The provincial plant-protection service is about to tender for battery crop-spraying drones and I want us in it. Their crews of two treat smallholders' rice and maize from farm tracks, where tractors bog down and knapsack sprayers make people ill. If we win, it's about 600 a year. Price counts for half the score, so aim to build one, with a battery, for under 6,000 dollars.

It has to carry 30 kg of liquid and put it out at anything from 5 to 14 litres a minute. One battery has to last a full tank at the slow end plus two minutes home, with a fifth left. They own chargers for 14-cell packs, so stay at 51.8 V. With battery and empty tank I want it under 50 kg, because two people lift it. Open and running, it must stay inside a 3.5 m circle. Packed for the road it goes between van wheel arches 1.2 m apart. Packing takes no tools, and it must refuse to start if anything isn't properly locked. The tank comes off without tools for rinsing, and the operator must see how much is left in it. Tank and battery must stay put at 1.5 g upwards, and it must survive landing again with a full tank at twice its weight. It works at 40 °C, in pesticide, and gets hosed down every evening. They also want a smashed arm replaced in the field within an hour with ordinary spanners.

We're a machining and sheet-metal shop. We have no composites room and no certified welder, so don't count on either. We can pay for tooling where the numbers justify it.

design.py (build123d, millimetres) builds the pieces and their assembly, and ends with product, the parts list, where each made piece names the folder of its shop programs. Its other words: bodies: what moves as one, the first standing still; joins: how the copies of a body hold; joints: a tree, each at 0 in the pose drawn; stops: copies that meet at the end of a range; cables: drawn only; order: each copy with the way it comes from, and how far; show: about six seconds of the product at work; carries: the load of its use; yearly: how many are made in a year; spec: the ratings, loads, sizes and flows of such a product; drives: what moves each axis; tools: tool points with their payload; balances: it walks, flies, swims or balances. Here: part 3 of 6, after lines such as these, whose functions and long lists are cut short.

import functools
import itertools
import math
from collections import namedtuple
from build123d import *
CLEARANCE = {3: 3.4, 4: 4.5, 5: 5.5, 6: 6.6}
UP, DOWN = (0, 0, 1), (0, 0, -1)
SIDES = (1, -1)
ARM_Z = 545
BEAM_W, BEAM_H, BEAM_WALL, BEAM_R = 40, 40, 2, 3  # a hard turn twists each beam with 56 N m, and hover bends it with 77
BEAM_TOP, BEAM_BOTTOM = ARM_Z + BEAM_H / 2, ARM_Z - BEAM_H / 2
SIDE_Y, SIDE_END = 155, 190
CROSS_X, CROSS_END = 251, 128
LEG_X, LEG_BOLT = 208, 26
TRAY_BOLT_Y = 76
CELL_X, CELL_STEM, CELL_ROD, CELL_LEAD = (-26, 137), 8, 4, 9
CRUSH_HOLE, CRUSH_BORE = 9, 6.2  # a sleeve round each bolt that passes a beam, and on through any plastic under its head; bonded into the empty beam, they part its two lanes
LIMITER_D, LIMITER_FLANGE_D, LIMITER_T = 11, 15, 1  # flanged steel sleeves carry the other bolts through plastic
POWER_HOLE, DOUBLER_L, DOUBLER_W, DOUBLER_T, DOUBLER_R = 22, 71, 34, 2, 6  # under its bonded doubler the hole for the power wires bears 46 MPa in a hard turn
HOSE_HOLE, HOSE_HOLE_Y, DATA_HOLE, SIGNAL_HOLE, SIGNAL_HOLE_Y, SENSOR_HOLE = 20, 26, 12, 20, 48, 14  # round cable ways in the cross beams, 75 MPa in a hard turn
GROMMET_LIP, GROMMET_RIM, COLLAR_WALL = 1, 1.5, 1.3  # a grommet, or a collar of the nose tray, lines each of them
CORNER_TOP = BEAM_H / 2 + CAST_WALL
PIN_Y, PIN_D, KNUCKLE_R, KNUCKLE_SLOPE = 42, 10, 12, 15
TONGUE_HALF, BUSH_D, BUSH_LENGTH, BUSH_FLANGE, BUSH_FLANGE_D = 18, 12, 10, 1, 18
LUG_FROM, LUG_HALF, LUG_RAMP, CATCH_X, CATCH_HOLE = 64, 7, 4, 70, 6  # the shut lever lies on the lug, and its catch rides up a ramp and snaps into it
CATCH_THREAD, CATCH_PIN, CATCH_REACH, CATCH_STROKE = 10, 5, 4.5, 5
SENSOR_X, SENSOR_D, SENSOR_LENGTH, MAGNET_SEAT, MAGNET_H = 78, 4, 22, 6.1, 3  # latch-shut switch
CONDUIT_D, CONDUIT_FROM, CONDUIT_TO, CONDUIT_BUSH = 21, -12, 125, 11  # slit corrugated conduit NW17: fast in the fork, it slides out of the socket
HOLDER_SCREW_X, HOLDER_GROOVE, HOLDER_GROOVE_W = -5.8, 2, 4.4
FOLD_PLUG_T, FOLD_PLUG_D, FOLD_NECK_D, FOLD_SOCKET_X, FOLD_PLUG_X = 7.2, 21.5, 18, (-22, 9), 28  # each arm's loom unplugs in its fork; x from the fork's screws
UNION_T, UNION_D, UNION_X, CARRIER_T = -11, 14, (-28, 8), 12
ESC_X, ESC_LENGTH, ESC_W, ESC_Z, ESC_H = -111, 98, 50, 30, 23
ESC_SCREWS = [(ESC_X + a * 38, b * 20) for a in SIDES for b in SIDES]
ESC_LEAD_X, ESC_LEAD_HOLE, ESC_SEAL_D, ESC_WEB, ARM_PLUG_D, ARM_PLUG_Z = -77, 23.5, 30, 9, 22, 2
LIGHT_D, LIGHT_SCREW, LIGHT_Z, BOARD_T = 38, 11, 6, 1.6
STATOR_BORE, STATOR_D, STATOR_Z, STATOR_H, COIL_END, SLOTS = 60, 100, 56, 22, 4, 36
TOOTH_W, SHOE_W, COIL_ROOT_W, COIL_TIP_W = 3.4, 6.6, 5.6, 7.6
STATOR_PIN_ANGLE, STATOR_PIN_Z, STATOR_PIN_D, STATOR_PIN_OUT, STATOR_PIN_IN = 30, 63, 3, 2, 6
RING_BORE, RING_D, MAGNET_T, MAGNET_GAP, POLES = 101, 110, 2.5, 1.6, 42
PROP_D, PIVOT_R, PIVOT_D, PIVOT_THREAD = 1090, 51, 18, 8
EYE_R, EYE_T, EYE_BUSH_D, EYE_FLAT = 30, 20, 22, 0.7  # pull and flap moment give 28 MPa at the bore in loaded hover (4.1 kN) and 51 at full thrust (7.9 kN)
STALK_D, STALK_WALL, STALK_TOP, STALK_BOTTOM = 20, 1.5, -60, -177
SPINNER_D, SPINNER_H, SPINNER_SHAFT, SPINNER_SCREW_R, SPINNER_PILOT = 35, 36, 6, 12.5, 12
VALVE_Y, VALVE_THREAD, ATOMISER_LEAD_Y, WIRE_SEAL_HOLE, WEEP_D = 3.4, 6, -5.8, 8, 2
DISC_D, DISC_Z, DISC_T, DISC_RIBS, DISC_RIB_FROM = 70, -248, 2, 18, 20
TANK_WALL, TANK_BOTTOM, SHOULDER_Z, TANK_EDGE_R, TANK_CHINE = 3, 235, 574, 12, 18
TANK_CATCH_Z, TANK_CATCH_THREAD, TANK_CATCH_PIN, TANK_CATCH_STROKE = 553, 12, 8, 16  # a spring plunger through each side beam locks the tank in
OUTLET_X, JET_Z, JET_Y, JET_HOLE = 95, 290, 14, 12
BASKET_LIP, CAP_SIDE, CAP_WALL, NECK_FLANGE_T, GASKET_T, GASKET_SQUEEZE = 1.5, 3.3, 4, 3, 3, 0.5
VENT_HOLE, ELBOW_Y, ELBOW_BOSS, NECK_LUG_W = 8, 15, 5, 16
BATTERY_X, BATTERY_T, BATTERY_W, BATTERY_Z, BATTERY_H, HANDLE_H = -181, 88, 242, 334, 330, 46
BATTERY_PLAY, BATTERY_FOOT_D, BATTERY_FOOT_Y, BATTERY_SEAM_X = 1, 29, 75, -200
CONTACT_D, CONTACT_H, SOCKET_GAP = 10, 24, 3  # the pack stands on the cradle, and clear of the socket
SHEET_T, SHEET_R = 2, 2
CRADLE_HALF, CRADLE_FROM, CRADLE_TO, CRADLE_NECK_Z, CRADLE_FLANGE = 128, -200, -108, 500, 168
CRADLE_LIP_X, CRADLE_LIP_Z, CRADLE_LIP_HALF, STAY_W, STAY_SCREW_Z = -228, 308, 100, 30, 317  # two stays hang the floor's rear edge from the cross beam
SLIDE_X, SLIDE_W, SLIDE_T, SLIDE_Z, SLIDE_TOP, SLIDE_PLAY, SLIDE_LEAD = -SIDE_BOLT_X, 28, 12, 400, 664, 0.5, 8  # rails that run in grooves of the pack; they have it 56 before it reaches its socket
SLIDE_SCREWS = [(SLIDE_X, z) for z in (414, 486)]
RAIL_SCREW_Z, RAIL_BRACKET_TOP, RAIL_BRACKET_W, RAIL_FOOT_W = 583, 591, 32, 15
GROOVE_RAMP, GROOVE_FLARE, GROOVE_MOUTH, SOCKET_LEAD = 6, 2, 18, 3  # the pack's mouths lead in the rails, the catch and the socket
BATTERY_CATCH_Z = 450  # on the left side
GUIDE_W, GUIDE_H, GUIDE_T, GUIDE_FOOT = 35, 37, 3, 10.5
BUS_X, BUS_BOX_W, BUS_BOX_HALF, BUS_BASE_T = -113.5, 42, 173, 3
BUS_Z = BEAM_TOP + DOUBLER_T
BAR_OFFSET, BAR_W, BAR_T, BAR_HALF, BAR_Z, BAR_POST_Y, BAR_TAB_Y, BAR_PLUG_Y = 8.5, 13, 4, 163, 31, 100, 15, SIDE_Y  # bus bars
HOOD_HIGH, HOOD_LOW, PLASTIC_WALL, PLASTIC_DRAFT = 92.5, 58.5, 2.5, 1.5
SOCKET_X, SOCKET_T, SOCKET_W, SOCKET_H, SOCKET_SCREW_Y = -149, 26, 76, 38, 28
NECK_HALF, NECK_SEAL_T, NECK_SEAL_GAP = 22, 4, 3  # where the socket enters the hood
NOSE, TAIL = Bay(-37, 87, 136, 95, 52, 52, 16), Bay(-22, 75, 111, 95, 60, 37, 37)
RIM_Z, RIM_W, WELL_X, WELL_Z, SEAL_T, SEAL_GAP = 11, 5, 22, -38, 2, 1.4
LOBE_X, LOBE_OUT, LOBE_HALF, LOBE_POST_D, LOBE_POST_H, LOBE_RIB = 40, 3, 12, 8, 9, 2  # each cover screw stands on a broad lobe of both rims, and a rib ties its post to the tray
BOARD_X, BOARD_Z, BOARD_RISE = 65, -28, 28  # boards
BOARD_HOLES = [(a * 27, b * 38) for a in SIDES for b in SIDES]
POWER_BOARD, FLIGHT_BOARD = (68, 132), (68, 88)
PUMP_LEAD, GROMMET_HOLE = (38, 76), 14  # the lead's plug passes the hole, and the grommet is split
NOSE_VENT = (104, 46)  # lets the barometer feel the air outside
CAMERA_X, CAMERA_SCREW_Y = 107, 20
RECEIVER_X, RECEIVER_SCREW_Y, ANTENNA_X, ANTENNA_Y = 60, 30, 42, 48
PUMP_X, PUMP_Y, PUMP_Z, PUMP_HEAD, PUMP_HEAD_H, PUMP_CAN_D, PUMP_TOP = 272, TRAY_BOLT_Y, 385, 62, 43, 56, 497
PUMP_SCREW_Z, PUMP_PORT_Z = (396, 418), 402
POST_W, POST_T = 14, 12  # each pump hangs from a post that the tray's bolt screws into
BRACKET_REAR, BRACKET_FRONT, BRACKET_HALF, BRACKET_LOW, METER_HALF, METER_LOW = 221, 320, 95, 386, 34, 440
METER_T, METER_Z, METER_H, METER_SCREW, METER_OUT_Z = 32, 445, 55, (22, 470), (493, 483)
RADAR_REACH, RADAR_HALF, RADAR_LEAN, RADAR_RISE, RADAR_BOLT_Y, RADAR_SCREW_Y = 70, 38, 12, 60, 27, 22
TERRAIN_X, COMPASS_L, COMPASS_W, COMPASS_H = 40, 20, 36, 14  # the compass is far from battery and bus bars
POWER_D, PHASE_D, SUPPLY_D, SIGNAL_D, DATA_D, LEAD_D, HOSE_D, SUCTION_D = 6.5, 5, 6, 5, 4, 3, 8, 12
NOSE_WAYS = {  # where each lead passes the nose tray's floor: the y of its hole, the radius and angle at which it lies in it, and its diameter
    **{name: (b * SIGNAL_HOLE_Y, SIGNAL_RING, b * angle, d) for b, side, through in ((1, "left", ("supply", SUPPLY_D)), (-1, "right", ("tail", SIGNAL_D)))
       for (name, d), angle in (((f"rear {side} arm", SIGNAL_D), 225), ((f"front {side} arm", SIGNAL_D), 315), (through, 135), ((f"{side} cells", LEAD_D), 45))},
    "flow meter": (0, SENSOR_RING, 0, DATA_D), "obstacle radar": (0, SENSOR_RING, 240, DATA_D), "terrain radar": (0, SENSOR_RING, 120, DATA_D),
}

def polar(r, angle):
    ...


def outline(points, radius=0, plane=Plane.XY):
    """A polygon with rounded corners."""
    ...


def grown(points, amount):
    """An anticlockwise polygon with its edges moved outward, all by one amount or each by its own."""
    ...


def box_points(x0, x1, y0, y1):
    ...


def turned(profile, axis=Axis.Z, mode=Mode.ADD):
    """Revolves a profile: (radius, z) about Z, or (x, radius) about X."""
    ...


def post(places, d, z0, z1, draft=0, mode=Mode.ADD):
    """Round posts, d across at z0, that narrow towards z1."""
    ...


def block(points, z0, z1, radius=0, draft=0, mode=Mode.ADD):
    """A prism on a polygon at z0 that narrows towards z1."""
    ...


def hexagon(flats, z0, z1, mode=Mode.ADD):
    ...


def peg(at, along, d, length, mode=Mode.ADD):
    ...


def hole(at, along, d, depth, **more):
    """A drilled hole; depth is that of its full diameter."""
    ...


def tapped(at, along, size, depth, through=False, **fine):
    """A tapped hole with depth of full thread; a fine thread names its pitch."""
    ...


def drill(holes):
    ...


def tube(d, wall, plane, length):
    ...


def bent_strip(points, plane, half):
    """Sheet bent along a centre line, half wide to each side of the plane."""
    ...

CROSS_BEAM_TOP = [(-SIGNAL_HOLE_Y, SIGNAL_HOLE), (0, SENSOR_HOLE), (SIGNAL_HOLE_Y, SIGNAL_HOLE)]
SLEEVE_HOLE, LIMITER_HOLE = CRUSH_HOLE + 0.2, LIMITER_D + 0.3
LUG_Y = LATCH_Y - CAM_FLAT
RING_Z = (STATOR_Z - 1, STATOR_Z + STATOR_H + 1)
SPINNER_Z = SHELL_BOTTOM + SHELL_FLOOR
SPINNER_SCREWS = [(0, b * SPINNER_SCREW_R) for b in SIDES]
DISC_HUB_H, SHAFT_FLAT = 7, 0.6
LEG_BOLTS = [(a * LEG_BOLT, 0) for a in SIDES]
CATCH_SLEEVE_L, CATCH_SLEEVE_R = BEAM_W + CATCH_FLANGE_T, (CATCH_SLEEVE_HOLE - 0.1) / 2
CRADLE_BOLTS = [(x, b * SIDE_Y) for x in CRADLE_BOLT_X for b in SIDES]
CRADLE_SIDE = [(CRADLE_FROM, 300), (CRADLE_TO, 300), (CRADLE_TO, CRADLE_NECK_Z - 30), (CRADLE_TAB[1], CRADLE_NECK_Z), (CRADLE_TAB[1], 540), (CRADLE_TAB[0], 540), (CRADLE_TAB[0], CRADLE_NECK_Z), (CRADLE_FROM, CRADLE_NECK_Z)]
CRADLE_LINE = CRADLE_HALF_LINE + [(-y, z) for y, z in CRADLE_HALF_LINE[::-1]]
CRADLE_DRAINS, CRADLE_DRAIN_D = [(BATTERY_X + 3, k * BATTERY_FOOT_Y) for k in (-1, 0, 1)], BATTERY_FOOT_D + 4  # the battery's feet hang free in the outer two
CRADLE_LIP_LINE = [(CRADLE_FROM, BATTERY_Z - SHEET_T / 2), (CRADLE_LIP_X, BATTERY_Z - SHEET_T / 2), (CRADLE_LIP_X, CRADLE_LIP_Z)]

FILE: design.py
STAY_X = CRADLE_LIP_X - SHEET_T
STAY_LINE = [(-CROSS_X - 10, BEAM_BOTTOM - SHEET_T / 2), (STAY_X, BEAM_BOTTOM - SHEET_T / 2), (STAY_X, CRADLE_LIP_Z)]
CRADLE_CATCH_HOLE = CATCH_THREAD + 0.5


def make_battery_cradle():
    with BuildPart() as part:
        bent_strip(CRADLE_LINE, Plane.YZ, 220)
        extrude(outline(CRADLE_SIDE, plane=Plane.XZ), 200, both=True, mode=Mode.INTERSECT)
        bent_strip(CRADLE_LIP_LINE, Plane.XZ, CRADLE_LIP_HALF)
        post(CRADLE_BOLTS, CLEARANCE[6], BEAM_BOTTOM - 5, BEAM_BOTTOM, mode=Mode.SUBTRACT)
        post(CRADLE_DRAINS, CRADLE_DRAIN_D, BATTERY_Z - 5, BATTERY_Z, mode=Mode.SUBTRACT)
        for x, z in SLIDE_SCREWS:
            peg((x, -200, z), (0, 1, 0), CLEARANCE[4], 400, Mode.SUBTRACT)
        peg((SLIDE_X, 0, BATTERY_CATCH_Z), (0, 1, 0), CRADLE_CATCH_HOLE, 200, Mode.SUBTRACT)
        for b in SIDES:
            peg((STAY_X, b * TRAY_BOLT_Y, STAY_SCREW_Z), (1, 0, 0), CLEARANCE[5], 2 * SHEET_T, Mode.SUBTRACT)
    return part.part


def make_battery_stay():
    with BuildPart() as part:
        bent_strip(STAY_LINE, Plane.XZ, STAY_W / 2)
        post([(-CROSS_X, 0)], CLEARANCE[6], BEAM_BOTTOM - 5, BEAM_BOTTOM, mode=Mode.SUBTRACT)
        peg((STAY_X - SHEET_T, 0, STAY_SCREW_Z), (1, 0, 0), CLEARANCE[5], 2 * SHEET_T, Mode.SUBTRACT)
    return part.part


SLIDE_SUNK = 0.5
SLIDE_HOLES = [hole((x - SLIDE_X, z - SLIDE_Z, SLIDE_T), DOWN, CLEARANCE[4], SLIDE_T + 1, countersink=9 + 2 * SLIDE_SUNK) for x, z in [*SLIDE_SCREWS, (SLIDE_X, RAIL_SCREW_Z)]]
SLIDE_THREAD = [tapped((0, BATTERY_CATCH_Z - SLIDE_Z, SLIDE_T), DOWN, CATCH_THREAD, SLIDE_T, True)]


def slide_outline():
    top = SLIDE_TOP - SLIDE_Z
    half = [(SLIDE_W / 2, 0), (SLIDE_W / 2, top - 3 * SLIDE_LEAD), (SLIDE_W / 2 - SLIDE_LEAD, top)]
    return outline(half + [(-x, y) for x, y in half[::-1]], 3)


def make_battery_slide():
    with BuildPart() as part:
        extrude(slide_outline(), SLIDE_T)
        drill(SLIDE_HOLES + SLIDE_THREAD)
    return part.part


RAIL_FOOT_Z, RAIL_FOOT_FROM, RAIL_FOOT_TO = ARM_Z + CORNER_TOP, SIDE_Y - 13, SIDE_Y + 8
RAIL_LINE = [(RAIL_FOOT_TO, RAIL_FOOT_Z + SHEET_T / 2), (CRADLE_HALF + SHEET_T / 2, RAIL_FOOT_Z + SHEET_T / 2), (CRADLE_HALF + SHEET_T / 2, RAIL_BRACKET_TOP)]
RAIL_PLAN = [(RAIL_BRACKET_W / 2, CRADLE_HALF - 1), (RAIL_BRACKET_W / 2, RAIL_FOOT_FROM - 6), (RAIL_FOOT_W / 2, RAIL_FOOT_FROM), (RAIL_FOOT_W / 2, RAIL_FOOT_TO)]


def make_rail_bracket():
    """Holds a rail above the frame; its foot lies under a bolt of the corner."""
    with BuildPart() as part:
        bent_strip(RAIL_LINE, Plane.YZ, RAIL_BRACKET_W)
        block(RAIL_PLAN + [(-x, y) for x, y in RAIL_PLAN[::-1]], RAIL_FOOT_Z - 1, RAIL_BRACKET_TOP + 1, mode=Mode.INTERSECT)
        post([(0, SIDE_Y)], CLEARANCE[6], RAIL_FOOT_Z, RAIL_FOOT_Z + SHEET_T, mode=Mode.SUBTRACT)
        peg((0, CRADLE_HALF, RAIL_SCREW_Z), (0, 1, 0), CLEARANCE[4], SHEET_T, Mode.SUBTRACT)
    return part.part


GUIDE_REACH = BATTERY_W / 2 + BATTERY_PLAY - SIDE_Y

def guide_tower(wall):
    """Its inner face leans back, to lead the battery in."""
    with BuildPart() as body:
        base = grown(box_points(-GUIDE_W / 2, GUIDE_W / 2, GUIDE_REACH, 13), -wall)
        top = grown(box_points(-GUIDE_W / 2 + 1.5, GUIDE_W / 2 - 1.5, GUIDE_REACH + 7, 10), -wall)
        loft([outline(base, 5 - wall), outline(top, 5 - wall, Plane.XY.offset(GUIDE_H - wall))], ruled=True)
    return body.part


def make_battery_guide():
    with BuildPart() as part:
        add(guide_tower(0))
        block(box_points(-LEG_BOLT - GUIDE_FOOT, LEG_BOLT + GUIDE_FOOT, -GUIDE_FOOT, GUIDE_FOOT), 0, GUIDE_T, 8, PLASTIC_DRAFT)
        add(guide_tower(3), mode=Mode.SUBTRACT)
        post(LEG_BOLTS, LIMITER_HOLE, GUIDE_T, 0, 1, Mode.SUBTRACT)
    return part.part


BUS_BOLTS = [(x - BUS_X, y) for x, y in CRADLE_BOLTS]
BAR_POSTS = [(a * BAR_OFFSET, b * BAR_POST_Y) for a in SIDES for b in SIDES]
SOCKET_SCREWS = [(SOCKET_X - BUS_X, b * SOCKET_SCREW_Y) for b in SIDES]


BUS_EAR_X, BUS_EAR_HALF = BUS_BOLTS[-1][0] + 8, 11


def bus_ears(z0, z1):
    for b in SIDES:
        block(box_points(-BUS_EAR_X, BUS_EAR_X, b * SIDE_Y - BUS_EAR_HALF, b * SIDE_Y + BUS_EAR_HALF), z0, z1, 6)


def make_bus_base():
    """Bridges the side beams, and carries the battery's socket and the bus bars."""
    with BuildPart() as part:
        block(box_points(-BUS_BOX_W / 2, BUS_BOX_W / 2, -BUS_BOX_HALF, BUS_BOX_HALF), 0, BUS_BASE_T, 5)
        block(box_points(SOCKET_X - BUS_X - SOCKET_T / 2, 0, -SOCKET_W / 2, SOCKET_W / 2), 0, BUS_BASE_T, 4)
        bus_ears(0, BUS_BASE_T)
        for a in SIDES:
            block(box_points(a * 16 - 1.3, a * 16 + 1.3, -SLIDE_RIB, SLIDE_RIB), 0, -16, 0, 1)
        post(BAR_POSTS, 9.5, BUS_BASE_T, BAR_Z, 1)
        post(BAR_POSTS, 3.5, BAR_Z, BAR_Z - 15, 0.5, Mode.SUBTRACT)
        post(BAR_POSTS, 5, 0, BAR_Z - 17.5, 2, Mode.SUBTRACT)
        post([(0, b * SIDE_Y) for b in SIDES], POWER_HOLE + 2 * GROMMET_LIP + 1, 0, BUS_BASE_T, mode=Mode.SUBTRACT)
        post(BUS_BOLTS, SLEEVE_HOLE, 0, BUS_BASE_T, mode=Mode.SUBTRACT)
        post(SOCKET_SCREWS, CLEARANCE[4], 0, BUS_BASE_T, mode=Mode.SUBTRACT)
    return part.part


SLIDE_RIB = SIDE_Y - BEAM_W / 2 - 1
HOOD_UP = 1.5  # on its seal
HOOD_NOTCH, HOOD_NOTCH_HALF, HOOD_NOTCH_DRAFT = SOCKET_H + NECK_SEAL_GAP - HOOD_UP, NECK_HALF + NECK_SEAL_GAP + 1, 3


def hood_body(wall):
    """A tall, narrow hood whose roof follows the slope of the tank above it."""
    half = BUS_BOX_W / 2
    roof = Plane((0, 0, (HOOD_HIGH + HOOD_LOW) / 2), z_dir=(HOOD_HIGH - HOOD_LOW, 0, BUS_BOX_W - 6))
    with BuildPart() as body:
        block(box_points(wall - half, half - wall, wall - BUS_BOX_HALF, BUS_BOX_HALF - wall), 0, HOOD_HIGH + 10, 10 - wall, 1)
        split(bisect_by=roof.offset(-wall), keep=Keep.BOTTOM)
        fillet(body.faces().sort_by(Axis.Z)[-1].edges(), 3 - wall)
    return body.part


def hood_notch():
    with BuildPart() as notch:
        block(box_points(-BUS_BOX_W / 2 - 6, 0, -HOOD_NOTCH_HALF, HOOD_NOTCH_HALF), 0, HOOD_NOTCH, 0, HOOD_NOTCH_DRAFT)
    return notch.part


def make_bus_hood():
    with BuildPart() as part:
        add(hood_body(0))
        bus_ears(0, PLASTIC_WALL)
        add(hood_body(PLASTIC_WALL), mode=Mode.SUBTRACT)
        add(hood_notch(), mode=Mode.SUBTRACT)
        post(BUS_BOLTS, SLEEVE_HOLE, 0, PLASTIC_WALL, mode=Mode.SUBTRACT)
    return part.part


NECK_X = SOCKET_X - BUS_X + SOCKET_T / 2 + NECK_SEAL_T
BUS_SEAL_HALF = [(NECK_X, HOOD_NOTCH_HALF + 1), (-BUS_BOX_W / 2, HOOD_NOTCH_HALF + 1), (-BUS_BOX_W / 2, SIDE_Y - BUS_EAR_HALF), (-BUS_EAR_X, SIDE_Y - BUS_EAR_HALF), (-BUS_EAR_X, SIDE_Y + BUS_EAR_HALF),
                 (-BUS_BOX_W / 2, SIDE_Y + BUS_EAR_HALF), (-BUS_BOX_W / 2, BUS_BOX_HALF)]
BUS_SEAL_HALF += [(-x, y) for x, y in BUS_SEAL_HALF[:1:-1]]
BUS_SEAL, BUS_SEAL_R = BUS_SEAL_HALF[::-1] + [(x, -y) for x, y in BUS_SEAL_HALF], 1
POWER_DROPS, SUPPLY_DROP, CAN_DROP = [polar(5.7, -15), polar(5.7, 55)], polar(5.9, 263), polar(7.3, 303)  # in the left beam's grommet, from its middle; the rear arm's wires mirror the front one's
POWER_RING = [*POWER_DROPS, *[(-x, y) for x, y in POWER_DROPS[::-1]]]
BUS_SEAL_HOLES = [*[(9.5, *p) for p in BAR_POSTS], *[(CRUSH_HOLE, *p) for p in BUS_BOLTS]]
BUS_SEAL_SLOTS = [[(x, b * (SIDE_Y + y)) for x, y in grown(ring, POWER_D / 2 - 0.2)][::b] for b, ring in zip(SIDES, ([*POWER_RING, SUPPLY_DROP, polar(5.6, 303)], POWER_RING))]


def make_bus_seal():
    """Lies under the hood's rim, and closes round the wires."""
    with BuildPart() as part:  # a knife slit from each hole to the edge lets the wires in
        block(BUS_SEAL, 0, SEAL_T, BUS_SEAL_R)
        for d, x, y in BUS_SEAL_HOLES:
            post([(x, y)], d, 0, SEAL_T, mode=Mode.SUBTRACT)
        for slot in BUS_SEAL_SLOTS:
            block(slot, 0, SEAL_T, 3, mode=Mode.SUBTRACT)
    return part.part


NECK_SEAL_HALF = [(NECK_HALF, SOCKET_H), (NECK_HALF, 0), (HOOD_NOTCH_HALF + 1.1, 0), (NECK_HALF + NECK_SEAL_GAP - 0.2, SOCKET_H + NECK_SEAL_GAP + 1)]
NECK_SEAL = NECK_SEAL_HALF + [(-x, y) for x, y in NECK_SEAL_HALF[::-1]]


def make_neck_seal():
    """The hood's notch wedges it onto the socket's neck."""
    with BuildPart() as part:
        block(NECK_SEAL, 0, NECK_SEAL_T)
    return part.part


BAR_HOLES = {CLEARANCE[4]: [(0, b * y) for b in SIDES for y in (BAR_POST_Y, BAR_PLUG_Y)], CLEARANCE[5]: [(0, BAR_TAB_Y)]}


def make_bus_bar():
    with BuildPart() as part:
        block(box_points(-BAR_W / 2, BAR_W / 2, -BAR_HALF, BAR_HALF), 0, BAR_T)
        for d, places in BAR_HOLES.items():
            post(places, d, 0, BAR_T, mode=Mode.SUBTRACT)
    return part.part


# ================================================================ nose and tail
def bay_plan(bay, grow=0):
    return grown([(bay.rear, -bay.half), (bay.shoulder, -bay.half), (bay.front, -bay.tip), (bay.front, bay.tip), (bay.shoulder, bay.half), (bay.rear, bay.half)], grow)


def bay_lobes(bay):
    """Where the lobes stand on the rim's edge, and the angles at which they point outward."""
    slant = math.degrees(math.atan2(bay.front - bay.shoulder, bay.half - bay.tip))
    return [((x, b * y), b * angle) for x, y, angle in ((LOBE_X, bay.half, 90), ((bay.shoulder + bay.front) / 2, (bay.half + bay.tip) / 2, slant)) for b in SIDES]


def on_lobe(lobe, points):
    """From sizes outward and along the rim."""
    at, angle = lobe
    return [tuple(Vector(at) + Vector(p).rotate(Axis.Z, angle))[:2] for p in points]


def bay_screws(bay):
    return [on_lobe(lobe, [(LOBE_OUT, 0)])[0] for lobe in bay_lobes(bay)]


def bay_rim(bay, z0, z1):
    tip = LOBE_OUT + LOBE_POST_D / 2 + 1
    half = [(-RIM_W, LOBE_HALF + RIM_W), (tip, LOBE_HALF - tip)]
    with BuildSketch(Plane.XY.offset(min(z0, z1))) as rim:
        add(outline(bay_plan(bay), 18))
        for lobe in bay_lobes(bay):
            add(outline(on_lobe(lobe, [(u, -v) for u, v in half] + half[::-1])))
        fillet([v for v in rim.vertices() if any(math.dist((v.X, v.Y), at) < LOBE_HALF + 0.1 for at, _ in bay_lobes(bay))], 4)
    extrude(rim.sketch, abs(z1 - z0))


TRAY_BOLTS = [(0, b * TRAY_BOLT_Y) for b in SIDES]
COLLAR_DROP = BEAM_WALL + 1
NOSE_LEADS = {name: (polar(r, angle)[0], y + polar(r, angle)[1], d) for name, (y, r, angle, d) in NOSE_WAYS.items()}
BOARD_POSTS = [(BOARD_X + x, y) for x, y in BOARD_HOLES]
PUMP_LEADS = [(PUMP_LEAD[0], b * PUMP_LEAD[1]) for b in SIDES]
CAMERA_SCREWS = [(CAMERA_X, b * CAMERA_SCREW_Y) for b in SIDES]
RECEIVER_SCREWS = [(RECEIVER_X, b * RECEIVER_SCREW_Y) for b in SIDES]
ANTENNAS = [(ANTENNA_X, b * ANTENNA_Y) for b in SIDES]


@functools.cache
def tray_body(bay, wall):
    """A shallow part that lies on the cross beam and a deep well beyond it."""
    with BuildPart() as body:
        block(bay_plan(bay, -RIM_W - wall), RIM_Z, WELL_Z + wall, 13 - wall, 2)
        step = [(-60, wall), (WELL_X + wall, wall), (WELL_X + wall + 1.5, WELL_Z - 2), (-60, WELL_Z - 2)]
        extrude(outline(step, plane=Plane.XZ), 120, both=True, mode=Mode.SUBTRACT)
        fillet(body.faces().sort_by(Axis.Z)[0].edges(), 3.5 - wall)
    return body.part


def tray(bay):
    add(tray_body(bay, 0))
    bay_rim(bay, RIM_Z, RIM_Z - PLASTIC_WALL)
    post(bay_screws(bay), LOBE_POST_D, RIM_Z, RIM_Z - LOBE_POST_H, 1)
    for lobe in bay_lobes(bay):
        block(on_lobe(lobe, box_points(-RIM_W - 1.5, LOBE_OUT, -LOBE_RIB / 2 - 0.15, LOBE_RIB / 2 + 0.15)), RIM_Z, RIM_Z - LOBE_POST_H + 1, 0, 1)
    add(tray_body(bay, PLASTIC_WALL), mode=Mode.SUBTRACT)
    post(bay_screws(bay), 2.4, RIM_Z, RIM_Z - LOBE_POST_H, 0.5, Mode.SUBTRACT)
    post(TRAY_BOLTS, SLEEVE_HOLE, 0, PLASTIC_WALL, mode=Mode.SUBTRACT)


def make_nose_tray():
    floor = WELL_Z + PLASTIC_WALL
    with BuildPart() as part:
        tray(NOSE)
        post(BOARD_POSTS, 8, floor, BOARD_Z, 1)
        post(BOARD_POSTS, 4, BOARD_Z, BOARD_Z - 7, mode=Mode.SUBTRACT)
        for y, d in CROSS_BEAM_TOP:  # collars that line the beam's holes
            post([(0, y)], d - 0.3, 0, -COLLAR_DROP, 1)
            post([(0, y)], d - 0.3 - 2 * COLLAR_WALL, -COLLAR_DROP, PLASTIC_WALL, 0.5, Mode.SUBTRACT)
        post([NOSE_VENT], VENT_HOLE, WELL_Z, floor, mode=Mode.SUBTRACT)
        post(PUMP_LEADS, GROMMET_HOLE, WELL_Z, floor, mode=Mode.SUBTRACT)
        post([(CAMERA_X, 0)], 8, WELL_Z, floor, mode=Mode.SUBTRACT)
        post(CAMERA_SCREWS, CLEARANCE[4], WELL_Z, floor, mode=Mode.SUBTRACT)
    return part.part


def make_tail_tray():
    with BuildPart() as part:
        tray(TAIL)
        post([(0, SIGNAL_HOLE_Y)], GROMMET_HOLE, 0, PLASTIC_WALL, mode=Mode.SUBTRACT)
        post(RECEIVER_SCREWS, CLEARANCE[4], WELL_Z, WELL_Z + PLASTIC_WALL, mode=Mode.SUBTRACT)
    return part.part


@functools.cache
def cover_body(bay, wall):
    """Steep sides up to a crease, then a broad bevel to the roof, which slopes from high at the rear to low at the front."""
    slope = (bay.high - bay.low) / (bay.front - bay.rear)
    with BuildPart() as body:
        sections = [outline(bay_plan(bay, -RIM_W - wall), 13 - wall)]
        for drop, inward, radius in ((9 + wall * 0.6, RIM_W + 3 + wall, 13), (wall, RIM_W + 18 + wall * 0.3, 10)):
            level = Plane((0, 0, bay.high + slope * bay.rear - drop), x_dir=(1, 0, -slope), z_dir=(slope, 0, 1))
            sections.append(outline([(x * math.hypot(1, slope), y) for x, y in bay_plan(bay, -inward)], radius - wall, level))
        loft(sections, ruled=True)
    return body.part


def cover(bay):
    add(cover_body(bay, 0))
    bay_rim(bay, 0, PLASTIC_WALL)
    post(bay_screws(bay), 5.6, 0, -SEAL_GAP)
    add(cover_body(bay, PLASTIC_WALL), mode=Mode.SUBTRACT)
    post(bay_screws(bay), 3.2, -SEAL_GAP, PLASTIC_WALL, mode=Mode.SUBTRACT)


def make_nose_cover():
    with BuildPart() as part:
        cover(NOSE)
    return part.part


def make_tail_cover():
    with BuildPart() as part:
        cover(TAIL)
        post(ANTENNAS, 12.3, TAIL.high - PLASTIC_WALL, TAIL.high, mode=Mode.SUBTRACT)
    return part.part


SEAL_EDGES = ((-0.5, 17.5), (-RIM_W - PLASTIC_WALL, 10.5))  # how far each edge lies from the rim, and its corner radius


def seal(bay):
    with BuildPart() as part:
        for (grow, radius), mode in zip(SEAL_EDGES, (Mode.ADD, Mode.SUBTRACT)):
            block(bay_plan(bay, grow), 0, SEAL_T, radius, mode=mode)
    return part.part


def make_nose_seal():
    return seal(NOSE)


def make_tail_seal():
    return seal(TAIL)


LEAD_SEAL, LEAD_SEAL_T, LEAD_SEAL_R, LEAD_GRIP = box_points(-15, 15, -63, 63), 1.5, 3, 0.4


def make_lead_seal():
    """Shuts the nose tray's cable ways; its holes grip the leads."""
    with BuildPart() as part:  # a knife slit from each hole to the edge lets the lead in
        block(LEAD_SEAL, 0, LEAD_SEAL_T, LEAD_SEAL_R)
        for x, y, d in NOSE_LEADS.values():
            post([(x, y)], d - LEAD_GRIP, 0, LEAD_SEAL_T, mode=Mode.SUBTRACT)
    return part.part


def bare_board(size):
    with BuildPart() as part:
        block(box_points(-size[0] / 2, size[0] / 2, -size[1] / 2, size[1] / 2), 0, BOARD_T)
        post(BOARD_HOLES, 3.2, 0, BOARD_T, mode=Mode.SUBTRACT)
    return part.part


def make_power_board():
    return bare_board(POWER_BOARD)


def make_flight_controller():
    return bare_board(FLIGHT_BOARD)


# ================================================================ brackets
PUMP_LINE = [(BRACKET_REAR + SHEET_T / 2, BRACKET_LOW), (BRACKET_REAR + SHEET_T / 2, BEAM_BOTTOM - SHEET_T / 2), (BRACKET_FRONT - SHEET_T / 2, BEAM_BOTTOM - SHEET_T / 2), (BRACKET_FRONT - SHEET_T / 2, METER_LOW)]
PUMP_PLAN = [(BRACKET_REAR - 5, -BRACKET_HALF), (CROSS_X + 14, -BRACKET_HALF), (BRACKET_FRONT - 14, -METER_HALF), (BRACKET_FRONT + 5, -METER_HALF)]
PUMP_PLAN += [(x, -y) for x, y in PUMP_PLAN[::-1]]
PUMP_SCREWS = [(b * PUMP_Y, z) for b in SIDES for z in PUMP_SCREW_Z]
METER_SCREWS = [(b * METER_SCREW[0], METER_SCREW[1]) for b in SIDES]
HOSE_OPENING, HOSE_OPENING_R = box_points(CROSS_X - 14, CROSS_X + 14, -HOSE_HOLE_Y - 14, HOSE_HOLE_Y + 14), 12
PUMP_OPENING, PUMP_OPENING_R = box_points(-62, 62, BRACKET_LOW + 16, BEAM_BOTTOM - 24), 12
PUMP_BRACKET_BOLTS = [(CROSS_X, y) for x, y in TRAY_BOLTS]


def make_pump_bracket():
    with BuildPart() as part:
        bent_strip(PUMP_LINE, Plane.XZ, BRACKET_HALF + 5)
        block(PUMP_PLAN, BRACKET_LOW - 1, BEAM_BOTTOM + 1, mode=Mode.INTERSECT)
        block(HOSE_OPENING, BEAM_BOTTOM - 4, BEAM_BOTTOM, HOSE_OPENING_R, mode=Mode.SUBTRACT)
        extrude(outline(PUMP_OPENING, PUMP_OPENING_R, Plane.YZ.offset(BRACKET_REAR)), SHEET_T, mode=Mode.SUBTRACT)
        post(PUMP_BRACKET_BOLTS, CLEARANCE[6], BEAM_BOTTOM - 4, BEAM_BOTTOM, mode=Mode.SUBTRACT)
        for x, screws in ((BRACKET_REAR, PUMP_SCREWS), (BRACKET_FRONT - SHEET_T, METER_SCREWS)):
            for y, z in screws:
                peg((x, y, z), (1, 0, 0), CLEARANCE[4], SHEET_T, Mode.SUBTRACT)
    return part.part


POST_REAR, POST_TOP = BRACKET_REAR + SHEET_T, BEAM_BOTTOM - SHEET_T
POST_HOLES = [tapped((CROSS_X, POST_TOP, POST_T / 2), (0, -1, 0), 6, POST_W, True), *[hole((POST_REAR, z, POST_T / 2), (1, 0, 0), CLEARANCE[4], POST_W + 1) for z in PUMP_SCREW_Z]]


def post_outline():
    front, reach = POST_REAR + POST_W, CROSS_X + 10
    return outline([(POST_REAR, BRACKET_LOW), (front, BRACKET_LOW), (front, POST_TOP - POST_W), (reach, POST_TOP - POST_W), (reach, POST_TOP), (POST_REAR, POST_TOP)], 3)


def make_pump_post():
    with BuildPart() as part:
        extrude(post_outline(), POST_T)
        drill(POST_HOLES)
    return part.part


RADAR_UP = Vector(*polar(1, 90 + RADAR_LEAN))
RADAR_LINE = [(-12, SHEET_T / 2), (RADAR_REACH, SHEET_T / 2), (RADAR_REACH + RADAR_UP.X * RADAR_RISE, SHEET_T / 2 + RADAR_UP.Y * RADAR_RISE)]
RADAR_PLANE = Plane((RADAR_REACH + RADAR_UP.X * RADAR_RISE * 0.55, 0, SHEET_T / 2 + RADAR_UP.Y * RADAR_RISE * 0.55), x_dir=(0, 1, 0), z_dir=(RADAR_UP.Y, 0, -RADAR_UP.X)).offset(SHEET_T / 2)
RADAR_LEAD_HOLE = 10
RADAR_HOLES = [(CLEARANCE[4], -RADAR_SCREW_Y), (RADAR_LEAD_HOLE, 0), (CLEARANCE[4], RADAR_SCREW_Y)]


def make_radar_bracket():
    with BuildPart() as part:
        bent_strip(RADAR_LINE, Plane.XZ, RADAR_HALF)
        post([(0, b * RADAR_BOLT_Y) for b in SIDES], CLEARANCE[5], 0, SHEET_T, mode=Mode.SUBTRACT)
        for d, y in RADAR_HOLES:
            post([(TERRAIN_X, y)], d, 0, SHEET_T, mode=Mode.SUBTRACT)
            peg(RADAR_PLANE.origin + Vector(0, y, 0), -RADAR_PLANE.z_dir, d, SHEET_T, Mode.SUBTRACT)
    return part.part


# ================================================================ bought: fasteners
CAP_HEADS = {3: (5.5, 3, 2.5), 4: (7, 4, 3), 5: (8.5, 5, 4), 6: (10, 6, 5), 8: (13, 8, 6)}  # ISO 4762: head, height, key
BUTTON_HEADS = {3: (5.7, 1.65, 2), 4: (7.6, 2.2, 2.5), 5: (9.5, 2.75, 3), 6: (10.5, 3.3, 4), 8: (14, 4.4, 5)}  # ISO 7380
NUTS = {4: (7, 3.2, 5), 5: (8, 4.7, 6.2), 6: (10, 5.2, 7), 8: (13, 6.8, 9.2), 12: (18, 6, 6)}  # across flats, hexagon, in all
WASHER = (8.4, 16, 1.6)  # ISO 7089, M8


def make_cap_screw(d, length):
    head, high, key = CAP_HEADS[d]
    with BuildPart() as part:
        turned([(0, -length), (d * 0.38, -length), (d / 2, d * 0.12 - length), (d / 2, 0), (head / 2, 0), (head / 2, high * 0.9), (head * 0.45, high), (0, high)])
        hexagon(key, high * 0.45, high, Mode.SUBTRACT)
    return part.part


def make_button_screw(d, length):
    head, high, key = BUTTON_HEADS[d]
    with BuildPart() as part:
        turned([(0, -length), (d * 0.38, -length), (d / 2, d * 0.12 - length), (d / 2, 0), (head / 2, 0), (head / 2, high * 0.15), (head * 0.45, high * 0.45), (key * 0.62, high), (0, high)])
        hexagon(key, high * 0.3, high, Mode.SUBTRACT)
    return part.part


def make_tapping_screw(d, length):
    with BuildPart() as part:
        turned([(0, -length), (0.1 * d, -length), (d / 2, 0.8 * d - length), (d / 2, 0), (0.95 * d, 0), (0.95 * d, 0.48 * d), (0.62 * d, 0.83 * d), (0, 0.83 * d)])
    return part.part


def make_sunk_screw(d, length):
    head = 2.24 * d  # ISO 10642
    with BuildPart() as part:
        turned([(0, -length), (d * 0.38, -length), (d / 2, d * 0.12 - length), (d / 2, (d - head) / 2), (head / 2, 0), (0, 0)])
        hexagon(BUTTON_HEADS[d][2], -0.4 * d, 0, Mode.SUBTRACT)
    return part.part


def make_set_screw(d, length):
    with BuildPart() as part:
        turned([(0, -length), (d * 0.38, -length), (d / 2, d * 0.12 - length), (d / 2, 0), (0, 0)])
        hexagon(d / 2, -0.4 * d, 0, Mode.SUBTRACT)
    return part.part


def make_nut(d, thin=False):
    flats, high, top = (NUTS[d][0], d / 2, d / 2) if thin else NUTS[d]
    with BuildPart() as part:
        hexagon(flats, 0, high)
        post([(0, 0)], flats - 0.6, 0, top)
        post([(0, 0)], d, 0, top, mode=Mode.SUBTRACT)
    return part.part


def make_ring(bore, d, length):
    """Washers, springs and bearing rings."""
    with BuildPart() as part:
        tube(d, (d - bore) / 2, Plane.XY, length)
    return part.part


def make_rod(d, z0, z1):
    with BuildPart() as part:
        post([(0, 0)], d, z0, z1)
    return part.part


def make_dowel(d, length):
    with BuildPart() as part:
        post([(0, 0)], d, 0, length)
        chamfer(part.edges().filter_by(GeomType.CIRCLE), d / 10)
    return part.part


def make_o_ring(bore, cord):
    with BuildPart() as part:
        Torus((bore + cord) / 2, cord / 2)
    return part.part


def make_limiter(length):
    """The bolt is tightened on it, and its flange keeps the plastic."""
    with BuildPart() as part:
        turned([(3.2, 0), (LIMITER_D / 2 - 0.3, 0), (LIMITER_D / 2, 0.3), (LIMITER_D / 2, length), (LIMITER_FLANGE_D / 2, length), (LIMITER_FLANGE_D / 2, length + LIMITER_T), (3.2, length + LIMITER_T)])
    return part.part


def make_insert():
    with BuildPart() as part:
        tube(4, 0.5, Plane.XY, -6)
    return part.part


def make_blade_bush():
    """Knurled, and set hot into the eye."""
    with BuildPart() as part:
        tube(EYE_BUSH_D + 0.04, (EYE_BUSH_D - PIVOT_D - 0.06) / 2, Plane.XY.offset(-EYE_T / 2), EYE_T)
    return part.part


def make_bush():
    with BuildPart() as part:
        turned([(PIN_D / 2 + 0.02, BUSH_FLANGE), (BUSH_FLANGE_D / 2 - 0.4, BUSH_FLANGE), (BUSH_FLANGE_D / 2, BUSH_FLANGE - 0.4), (BUSH_FLANGE_D / 2, 0), (BUSH_D / 2 + 0.02, 0),
                (BUSH_D / 2 + 0.02, 1 - BUSH_LENGTH), (PIN_D / 2 + 0.02, 1 - BUSH_LENGTH)])
    return part.part


CATCH_BODY_H, CATCH_COLLAR = 12, 3


def make_catch(wall):
    """The fixed part of a spring plunger, screwed into a wall of this thickness from z = 0."""
    with BuildPart() as part:
        post([(0, 0)], CATCH_THREAD, 0, 0.5 - wall)
        hexagon(12, 0, CATCH_BODY_H)
        post([(0, 0)], CATCH_PIN + 0.06, -wall, CATCH_BODY_H, mode=Mode.SUBTRACT)
        post([(0, 0)], CATCH_PIN + 3.2, 1, 1 + CATCH_COLLAR + CATCH_STROKE, mode=Mode.SUBTRACT)
    return part.part


def make_catch_pin(wall):
    """Round, so that it holds however its body is turned; a ramp on the other piece pushes it in."""
    r, tip, knob = CATCH_PIN / 2, -wall - CATCH_REACH, CATCH_BODY_H + 0.5
    with BuildPart() as part:
        turned([(0, tip), (r - 0.6, tip), (r, tip + 0.6), (r, 1), (r + 1.5, 1), (r + 1.5, 1 + CATCH_COLLAR), (r, 1 + CATCH_COLLAR), (r, knob), (5, knob), (5, knob + 4), (9, knob + 6), (9, knob + 9), (7, knob + 10), (0, knob + 10)])
    return part.part


def make_conduit_bush(bore, seat, grooved=False):
    """Split, so that it goes round the conduit; both mouths are rounded. A set screw in the groove draws it shut and keeps it."""
    r, middle = seat / 2 - 0.05, -HOLDER_SCREW_X
    with BuildPart() as part:
        tube(2 * r, r - bore / 2, Plane.YZ.offset(middle - CONDUIT_BUSH / 2), CONDUIT_BUSH)
        fillet(part.edges().filter_by(GeomType.CIRCLE).sort_by(SortBy.RADIUS)[:2], 3)
        if grooved:
            turned(box_points(middle - HOLDER_GROOVE_W / 2, middle + HOLDER_GROOVE_W / 2, seat / 2 - HOLDER_GROOVE, seat / 2), Axis.X, Mode.SUBTRACT)
    return part.part


def make_fold_socket():
    """The frame's harness ends in it; two flanges keep it in its carrier."""
    (rear, face), r, neck, half = FOLD_SOCKET_X, FOLD_PLUG_D / 2, FOLD_NECK_D / 2, CARRIER_T / 2 + 0.1
    with BuildPart() as part:
        turned([(rear, 0), (rear, neck), (-half - 2, neck), (-half - 2, r), (-half, r), (-half, neck), (half, neck), (half, r), (face, r), (face, 0)], Axis.X)
    return part.part


def make_fold_plug():
    """The arm's loom ends in it. With the arm folded and the conduit holder out, it is pulled by its boot."""
    face, r = FOLD_SOCKET_X[1], FOLD_PLUG_D / 2
    with BuildPart() as part:
        turned([(face, 0), (face, r), (FOLD_PLUG_X - 7, r), (FOLD_PLUG_X, r - 2.5), (FOLD_PLUG_X, 0)], Axis.X)
    return part.part


def make_hose_union():
    (x0, x1), r = UNION_X, UNION_D / 2
    with BuildPart() as part:
        turned([(x0, HOSE_D / 2), (x0, r - 1), (x0 + 1, r), (x1 - 1, r), (x1, r - 1), (x1, HOSE_D / 2)], Axis.X)
    return part.part


def make_standoff():
    high = BOARD_RISE - BOARD_T
    with BuildPart() as part:
        turned([(0, -6), (1.5, -6), (1.5, 0), (3, 0), (3, 9), (4, 10), (4, high - 10), (3, high - 9), (3, high), (1.5, high), (1.5, high - 6), (0, high - 6)])
    return part.part


def make_grommet(bore, seat, wall):
    """For a hole of this diameter in a wall that stands on z = 0."""
    r, lip = seat / 2 + 0.1, seat / 2 + GROMMET_LIP
    with BuildPart() as part:
        turned([(bore / 2, -GROMMET_RIM), (r, -GROMMET_RIM), (lip, -0.5), (lip, 0), (r, 0), (r, wall), (lip, wall), (lip, wall + 0.5), (r, wall + GROMMET_RIM), (bore / 2, wall + GROMMET_RIM)])
        fillet(part.edges().filter_by(GeomType.CIRCLE).sort_by(SortBy.RADIUS)[:2], 1)
    return part.part


# ================================================================ bought: drives
def make_stator():
    """Laminated core with a tooth for each coil."""
    yoke, tip, tooth, shoe = STATOR_BORE / 2 + 5, STATOR_D / 2, TOOTH_W / 2, SHOE_W / 2
    with BuildPart() as part:
        with BuildSketch(Plane.XY.offset(STATOR_Z)):
            Circle(yoke)
            with PolarLocations(0, SLOTS):
                Polygon((yoke - 1, -tooth), (tip - 2, -tooth), (tip - 2, -shoe), (tip - 0.3, -shoe), (tip, 0), (tip - 0.3, shoe), (tip - 2, shoe), (tip - 2, tooth), (yoke - 1, tooth), align=None)
            Circle(STATOR_BORE / 2, mode=Mode.SUBTRACT)
            with Locations(polar(STATOR_BORE / 2, STATOR_PIN_ANGLE)):  # keyway
                Rectangle(2 * STATOR_PIN_OUT + 0.4, STATOR_PIN_D + 0.06, STATOR_PIN_ANGLE, mode=Mode.SUBTRACT)
        extrude(amount=STATOR_H)
    return part.part


def make_winding():
    yoke, tip = STATOR_BORE / 2 + 5, STATOR_D / 2
    with BuildPart() as part:
        with BuildSketch(Plane.XY.offset(STATOR_Z - COIL_END)):
            with PolarLocations(0, SLOTS):
                Polygon((yoke + 0.3, -COIL_ROOT_W / 2), (tip - 2.3, -COIL_TIP_W / 2), (tip - 2.3, COIL_TIP_W / 2), (yoke + 0.3, COIL_ROOT_W / 2), align=None)
        extrude(amount=STATOR_H + 2 * COIL_END)
        tube(2 * yoke + 5, 3, Plane.XY.offset(STATOR_Z - COIL_END), 2)
        add(make_stator(), mode=Mode.SUBTRACT)
    return part.part


def make_magnet_ring():
    with BuildPart() as part:
        with BuildSketch(Plane.XY.offset(RING_Z[0])):
            Circle(RING_D / 2)
            Circle(RING_BORE / 2, mode=Mode.SUBTRACT)
            with PolarLocations(RING_BORE / 2, POLES):
                Rectangle(2 * MAGNET_T, MAGNET_GAP, mode=Mode.SUBTRACT)
        extrude(amount=RING_Z[1] - RING_Z[0])
    return part.part


ESC_GLAND_Z, ESC_EAR = 24, 3


def make_motor_controller():
    x0, x1 = ESC_X - ESC_LENGTH / 2, ESC_X + ESC_LENGTH / 2
    with BuildPart() as part:
        block(box_points(x0, x1, -ESC_W / 2, ESC_W / 2), ESC_Z, ESC_Z + ESC_H - 8, 6)
        with BuildSketch(Plane.XY.offset(ESC_Z + ESC_H - 8)):
            with Locations((ESC_X, 0)), GridLocations(7, 1, 13, 1):
                Rectangle(2, ESC_W - 6)
        extrude(amount=8)
        post(ESC_SCREWS, 11, ESC_Z + ESC_EAR, ESC_Z + ESC_H, mode=Mode.SUBTRACT)
        post(ESC_SCREWS, CLEARANCE[4], ESC_Z, ESC_Z + ESC_EAR, mode=Mode.SUBTRACT)
        post([(ESC_LEAD_X, 0)], ARM_PLUG_D, ESC_Z, ESC_GLAND_Z)
    return part.part


def make_arm_plug():
    """The arm's loom ends in it; it is pushed on before the lower mount shuts."""
    with BuildPart() as part:
        post([(ESC_LEAD_X, 0)], ARM_PLUG_D, ARM_PLUG_Z, ESC_GLAND_Z)
    return part.part


SENSOR_FACE = LUG_Y + 0.5


def make_arm_sensor():
    with BuildPart() as part:
        peg((SENSOR_X, SENSOR_FACE, 0), (0, 1, 0), SENSOR_D, SENSOR_LENGTH)
    return part.part


def make_spinner():
    top = SPINNER_Z + SPINNER_H
    with BuildPart() as part:
        turned([(0, top), (SPINNER_D / 2 - 1, top), (SPINNER_D / 2, top - 1), (SPINNER_D / 2, SPINNER_Z), (SPINNER_PILOT / 2 - 0.05, SPINNER_Z), (SPINNER_PILOT / 2 - 0.05, SPINNER_Z - 3), (SPINNER_SHAFT / 2 + 0.03, SPINNER_Z - 3),
                (SPINNER_SHAFT / 2 + 0.03, SPINNER_Z + 8), (8.3, SPINNER_Z + 8), (8.3, top - 6), (0, top - 6)])
        post(SPINNER_SCREWS, 3, SPINNER_Z, SPINNER_Z + 7, mode=Mode.SUBTRACT)
    return part.part


def make_spinner_rotor():
    end, top, r = DISC_Z + DISC_T, SPINNER_Z + SPINNER_H, SPINNER_SHAFT / 2
    with BuildPart() as part:
        turned([(1.5, end), (r, end), (r, SPINNER_Z + 8.1), (8, SPINNER_Z + 8.1), (8, top - 6.1), (0, top - 6.1), (0, end + 8), (1.5, end + 8)])
        block(box_points(r - SHAFT_FLAT, r + 1, -r, r), end, end + DISC_HUB_H, mode=Mode.SUBTRACT)
    return part.part


VALVE_TOP = STALK_BOTTOM + 35

def make_drip_valve():
    with BuildPart() as part:
        turned([(2.2, STALK_BOTTOM - VALVE_THREAD), (4, STALK_BOTTOM - VALVE_THREAD), (4, STALK_BOTTOM), (5, STALK_BOTTOM), (5, VALVE_TOP - 10), (3.2, VALVE_TOP - 10), (3, VALVE_TOP), (2.2, VALVE_TOP)])
    return part.part


PUMP_IN_X, PUMP_OUT_X, PUMP_IN_Z, PUMP_PORT = -10, 22, PUMP_Z - 22, PUMP_HEAD / 2 + 5
PUMP_ROTOR_Z, PUMP_FOOT = PUMP_Z + PUMP_HEAD_H + 12, POST_REAR + POST_W - PUMP_X


def make_pump():
    half, foot, neck_z = PUMP_HEAD / 2, PUMP_FOOT, PUMP_Z + PUMP_HEAD_H
    with BuildPart() as part:
        block(box_points(-half, half, -half, half), PUMP_Z, neck_z, 8)
        block(box_points(-half - 2, half + 2, -half - 2, half + 2), neck_z - 14, neck_z - 9, 9)
        block(box_points(foot, 0, -9, 9), PUMP_Z + 3, neck_z - 2)
        turned([(0, neck_z), (PUMP_CAN_D / 2 - 3, neck_z), (PUMP_CAN_D / 2 - 3, neck_z + 8), (PUMP_CAN_D / 2, neck_z + 10), (PUMP_CAN_D / 2, PUMP_TOP - 4), (PUMP_CAN_D / 2 - 4, PUMP_TOP), (0, PUMP_TOP)])
        post([(PUMP_IN_X, 0)], 22, PUMP_Z, PUMP_Z - 10)
        post([(PUMP_IN_X, 0)], 12, PUMP_Z, PUMP_IN_Z)
        peg((PUMP_OUT_X, -PUMP_PORT, PUMP_PORT_Z), (0, 1, 0), 12, 2 * PUMP_PORT)  # an outlet on each side, one of them blanked
        post([(0, 0)], 30.6, PUMP_ROTOR_Z - 0.1, PUMP_ROTOR_Z + 40.1, mode=Mode.SUBTRACT)
        post([(0, 0)], 8.06, PUMP_ROTOR_Z - 30.1, PUMP_TOP, mode=Mode.SUBTRACT)
        post([(PUMP_IN_X, 0)], 8, PUMP_IN_Z, PUMP_Z + 10, mode=Mode.SUBTRACT)
        for z in PUMP_SCREW_Z:
            peg((foot, 0, z), (1, 0, 0), 4, 10, Mode.SUBTRACT)
    return part.part


def make_pump_rotor():
    with BuildPart() as part:
        post([(0, 0)], 30, PUMP_ROTOR_Z, PUMP_ROTOR_Z + 40)
        post([(0, 0)], 8, PUMP_ROTOR_Z - 30, PUMP_TOP)
    return part.part


METER_FRONT = BRACKET_FRONT - SHEET_T
METER_OUT_X, METER_IN_Y, METER_JET_Z = METER_FRONT - METER_T - 6, 9, 456


def make_flow_meter():
    """Two channels, each with an outlet for a left and a right arm, and a bleed for the agitator."""
    with BuildPart() as part:
        block(box_points(METER_FRONT - METER_T, METER_FRONT, -32, 32), METER_Z, METER_Z + METER_H, 4)
        post([(PUMP_X + PUMP_OUT_X, b * METER_IN_Y) for b in SIDES], 12, METER_Z, METER_Z - 4)
        for y, z in [(b * HOSE_HOLE_Y, z) for b in SIDES for z in METER_OUT_Z] + [(JET_Y, METER_JET_Z)]:
            peg((METER_OUT_X, y, z), (1, 0, 0), 8, 10)
        for y, z in METER_SCREWS:
            peg((METER_FRONT, y, z), (-1, 0, 0), 4, 10, Mode.SUBTRACT)
    return part.part


# ================================================================ bought: tank fittings
ELBOW_RISE, ELBOW_REACH = 16, 26


def make_elbow():
    with BuildPart() as part:
        post([(0, 0)], 12, -8, 0)
        post([(0, 0)], 17, 0, ELBOW_RISE + 9)
        peg((0, 0, ELBOW_RISE), (1, 0, 0), 16, ELBOW_REACH)
        post([(0, 0)], 8, -8, ELBOW_RISE + 4, mode=Mode.SUBTRACT)
        peg((0, 0, ELBOW_RISE), (1, 0, 0), 8, ELBOW_REACH, Mode.SUBTRACT)
    return part.part


JET_OUT, JET_UP = 13, 16


def make_agitator():
    """A jet that sends a little of the pumps' flow back along the tank's floor."""
    with BuildPart() as part:
        peg((-22, 0, 0), (1, 0, 0), JET_HOLE - 0.1, 22)
        peg((0, 0, 0), (1, 0, 0), 18, JET_OUT + 7)
        post([(JET_OUT, 0)], 8, 0, JET_UP)
        peg((-22, 0, 0), (1, 0, 0), 1.5, 24 + JET_OUT, Mode.SUBTRACT)
        post([(JET_OUT, 0)], 4, 0, JET_UP, mode=Mode.SUBTRACT)
    return part.part


def make_basket(size, depth):
    """A mesh basket whose lip lies on the ledge in a neck."""
    r, ledge, top = size.bore / 2 - 0.3, size.neck - BASKET_LIP, size.neck - GASKET_SQUEEZE
    with BuildPart() as part:
        turned([(r + BASKET_LIP, top), (r + BASKET_LIP, ledge), (r, ledge), (r - 10, -depth), (0, -depth), (0, 1 - depth), (r - 11, 1 - depth), (r - 1, top)])
        with BuildSketch(Plane.XY.offset(-depth)):
            with PolarLocations(r / 2 - 3, 8):
                Circle(r / 8)
        extrude(amount=1, mode=Mode.SUBTRACT)
    return part.part


def make_vent(wall):
    with BuildPart() as part:
        r = VENT_HOLE / 2
        turned([(2.5, -wall - 3), (r - 0.4, -wall - 3), (r + 0.4, -wall), (r, -wall), (r, 0), (7, 0), (6, 2), (2.5, 2)])
    return part.part


SEAT_H, CELL_STEM_TOP, CELL_THREAD = SHOULDER_Z - BEAM_TOP, BEAM_H + CELL_STEM / 2 + 0.5, (-4, -12)


def make_weighing_cell():
    """A thin nut clamps its hollow stem in the beam; its leads leave beside the stem."""
    with BuildPart() as part:
        block(box_points(-10, CELL_LEAD + 3.5, -11, 11), 0, -33, 4)
        chamfer(part.faces().sort_by(Axis.Z)[0].edges(), 2)
        post([(0, 0)], CELL_STEM, 0, CELL_STEM_TOP)
        post([(0, 0)], CELL_ROD + 0.6, CELL_THREAD[0], CELL_STEM_TOP, mode=Mode.SUBTRACT)
        post([(0, 0)], CELL_ROD, *CELL_THREAD, mode=Mode.SUBTRACT)
    return part.part


def make_tank_seat():
    """Stands clear of beam, nut and stem: the tank's whole weight goes down its rod to the gauge."""
    top, under = BEAM_H + SEAT_H, CELL_STEM_TOP + 1
    with BuildPart() as part:
        turned([(0, CELL_THREAD[1]), (CELL_ROD / 2, CELL_THREAD[1]), (CELL_ROD / 2, under), (12, under), (12, top - 1), (11, top), (0, top)])
    return part.part


TANK_CATCH_HEAD, TANK_CATCH_FLATS, TANK_CATCH_SHANK, TANK_CATCH_GUIDE = 6, 17, 5, 24


def make_tank_catch():
    """The fixed part of a long spring plunger; its hexagon bears on the beam and the sleeve at z = 0."""
    r, end = TANK_CATCH_THREAD / 2, -CATCH_SLEEVE_L
    with BuildPart() as part:
        turned([(0, 0), (r, 0), (r, end + 1), (r - 1, end), (0, end)])
        hexagon(TANK_CATCH_FLATS, 0, TANK_CATCH_HEAD)
        post([(0, 0)], TANK_CATCH_SHANK + 0.06, end, TANK_CATCH_HEAD, mode=Mode.SUBTRACT)
        post([(0, 0)], TANK_CATCH_PIN + 0.06, end, end + TANK_CATCH_GUIDE + TANK_CATCH_STROKE, mode=Mode.SUBTRACT)
    return part.part


def make_tank_catch_pin():
    """Pulled and turned, it stays back, so that both hands are free for the tank."""
    r, shank, knob = TANK_CATCH_PIN / 2, TANK_CATCH_SHANK / 2, TANK_CATCH_HEAD
    tip, shoulder = -CATCH_SLEEVE_L - TANK_CATCH_STROKE, TANK_CATCH_GUIDE - CATCH_SLEEVE_L
    with BuildPart() as part:
        turned([(0, tip), (r - 1, tip), (r, tip + 1), (r, shoulder), (shank, shoulder), (shank, knob), (6, knob), (6, knob + 8), (10, knob + 11), (10, knob + 15), (8, knob + 16), (0, knob + 16)])
    return part.part


# ================================================================ bought: supply and sensors
SOCKET_Z = BUS_Z + BUS_BASE_T
CONTACTS, DATA_PINS, DATA_PIN_D = [(0, b * 22) for b in SIDES], [(0, y) for y in (-9, -3, 3, 9)], 2
TABS = [(BUS_X - SOCKET_X + a * BAR_OFFSET, a * BAR_TAB_Y) for a in SIDES]
TAB_Z = BAR_Z + BAR_T - BUS_BASE_T


def make_battery():
    x, y, ceiling = BATTERY_T / 2, BATTERY_W / 2, SOCKET_Z + SOCKET_H + SOCKET_GAP - BATTERY_Z
    with BuildPart() as part:
        block(box_points(-x, x, -y, y), 0, BATTERY_H, 5)
        chamfer(part.faces().sort_by(Axis.Z)[-1].edges() + part.faces().sort_by(Axis.Z)[0].edges(), 4)
        channel = box_points(SOCKET_X - BATTERY_X - SOCKET_T / 2 - 1, x + SOCKET_LEAD, -SOCKET_W / 2 - 1, SOCKET_W / 2 + 1)
        block(channel, 0, ceiling, mode=Mode.SUBTRACT)
        block(grown(channel, 2 * SOCKET_LEAD), 0, 2 * SOCKET_LEAD, 0, 45, Mode.SUBTRACT)
        post([(SOCKET_X - BATTERY_X, y) for _, y in CONTACTS], CONTACT_D + 0.04, ceiling, ceiling + CONTACT_H, mode=Mode.SUBTRACT)
        post([(SOCKET_X - BATTERY_X, y) for _, y in DATA_PINS], DATA_PIN_D + 0.04, ceiling, ceiling + CONTACT_H / 2, mode=Mode.SUBTRACT)
        rail, half, floor = SLIDE_X - BATTERY_X, SLIDE_W / 2 + SLIDE_PLAY, CRADLE_HALF - SLIDE_T - SLIDE_PLAY
        for b in SIDES:
            groove = [outline(box_points(rail - half - flare, rail + half + flare, *sorted((b * (floor - ramp), b * CRADLE_HALF))), plane=Plane.XY.offset(z))
                      for z, flare, ramp in ((0, GROOVE_FLARE, GROOVE_RAMP), (GROOVE_MOUTH, 0, 0), (BATTERY_H, 0, 0))]
            loft(groove, ruled=True, mode=Mode.SUBTRACT)
        peg((rail, floor, BATTERY_CATCH_Z - BATTERY_Z), (0, -1, 0), CATCH_HOLE, CATCH_STROKE, Mode.SUBTRACT)
        with BuildSketch(Plane.YZ.offset(BATTERY_SEAM_X - BATTERY_X)) as seam:  # where the case's halves meet
            with Locations((0, BATTERY_H / 2)):
                Rectangle(BATTERY_W + 2, BATTERY_H + 2)
                RectangleRounded(BATTERY_W - 2, BATTERY_H - 2, 7, mode=Mode.SUBTRACT)
        extrude(seam.sketch, 0.75, both=True, mode=Mode.SUBTRACT)
        for k in range(-3, 4):
            block(box_points(-x, 3 - x, 28 * k - 7, 28 * k + 7), 24, BATTERY_H - 60, mode=Mode.SUBTRACT)
        post([(x - BATTERY_X, y) for x, y in CRADLE_DRAINS[::2]], BATTERY_FOOT_D, 0, -6, 25)
        post([(-30, 96)], 16, BATTERY_H, BATTERY_H + 2)  # power button
    return part.part


def make_battery_handle():
    with BuildPart() as part:
        extrude(outline([(-76, -12), (76, -12), (60, HANDLE_H), (-60, HANDLE_H)], 10, Plane.YZ), 12, both=True)
        extrude(outline([(-58, -12), (58, -12), (48, HANDLE_H - 14), (-48, HANDLE_H - 14)], 7, Plane.YZ), 12, both=True, mode=Mode.SUBTRACT)
        split(bisect_by=Plane.XY)
    return part.part
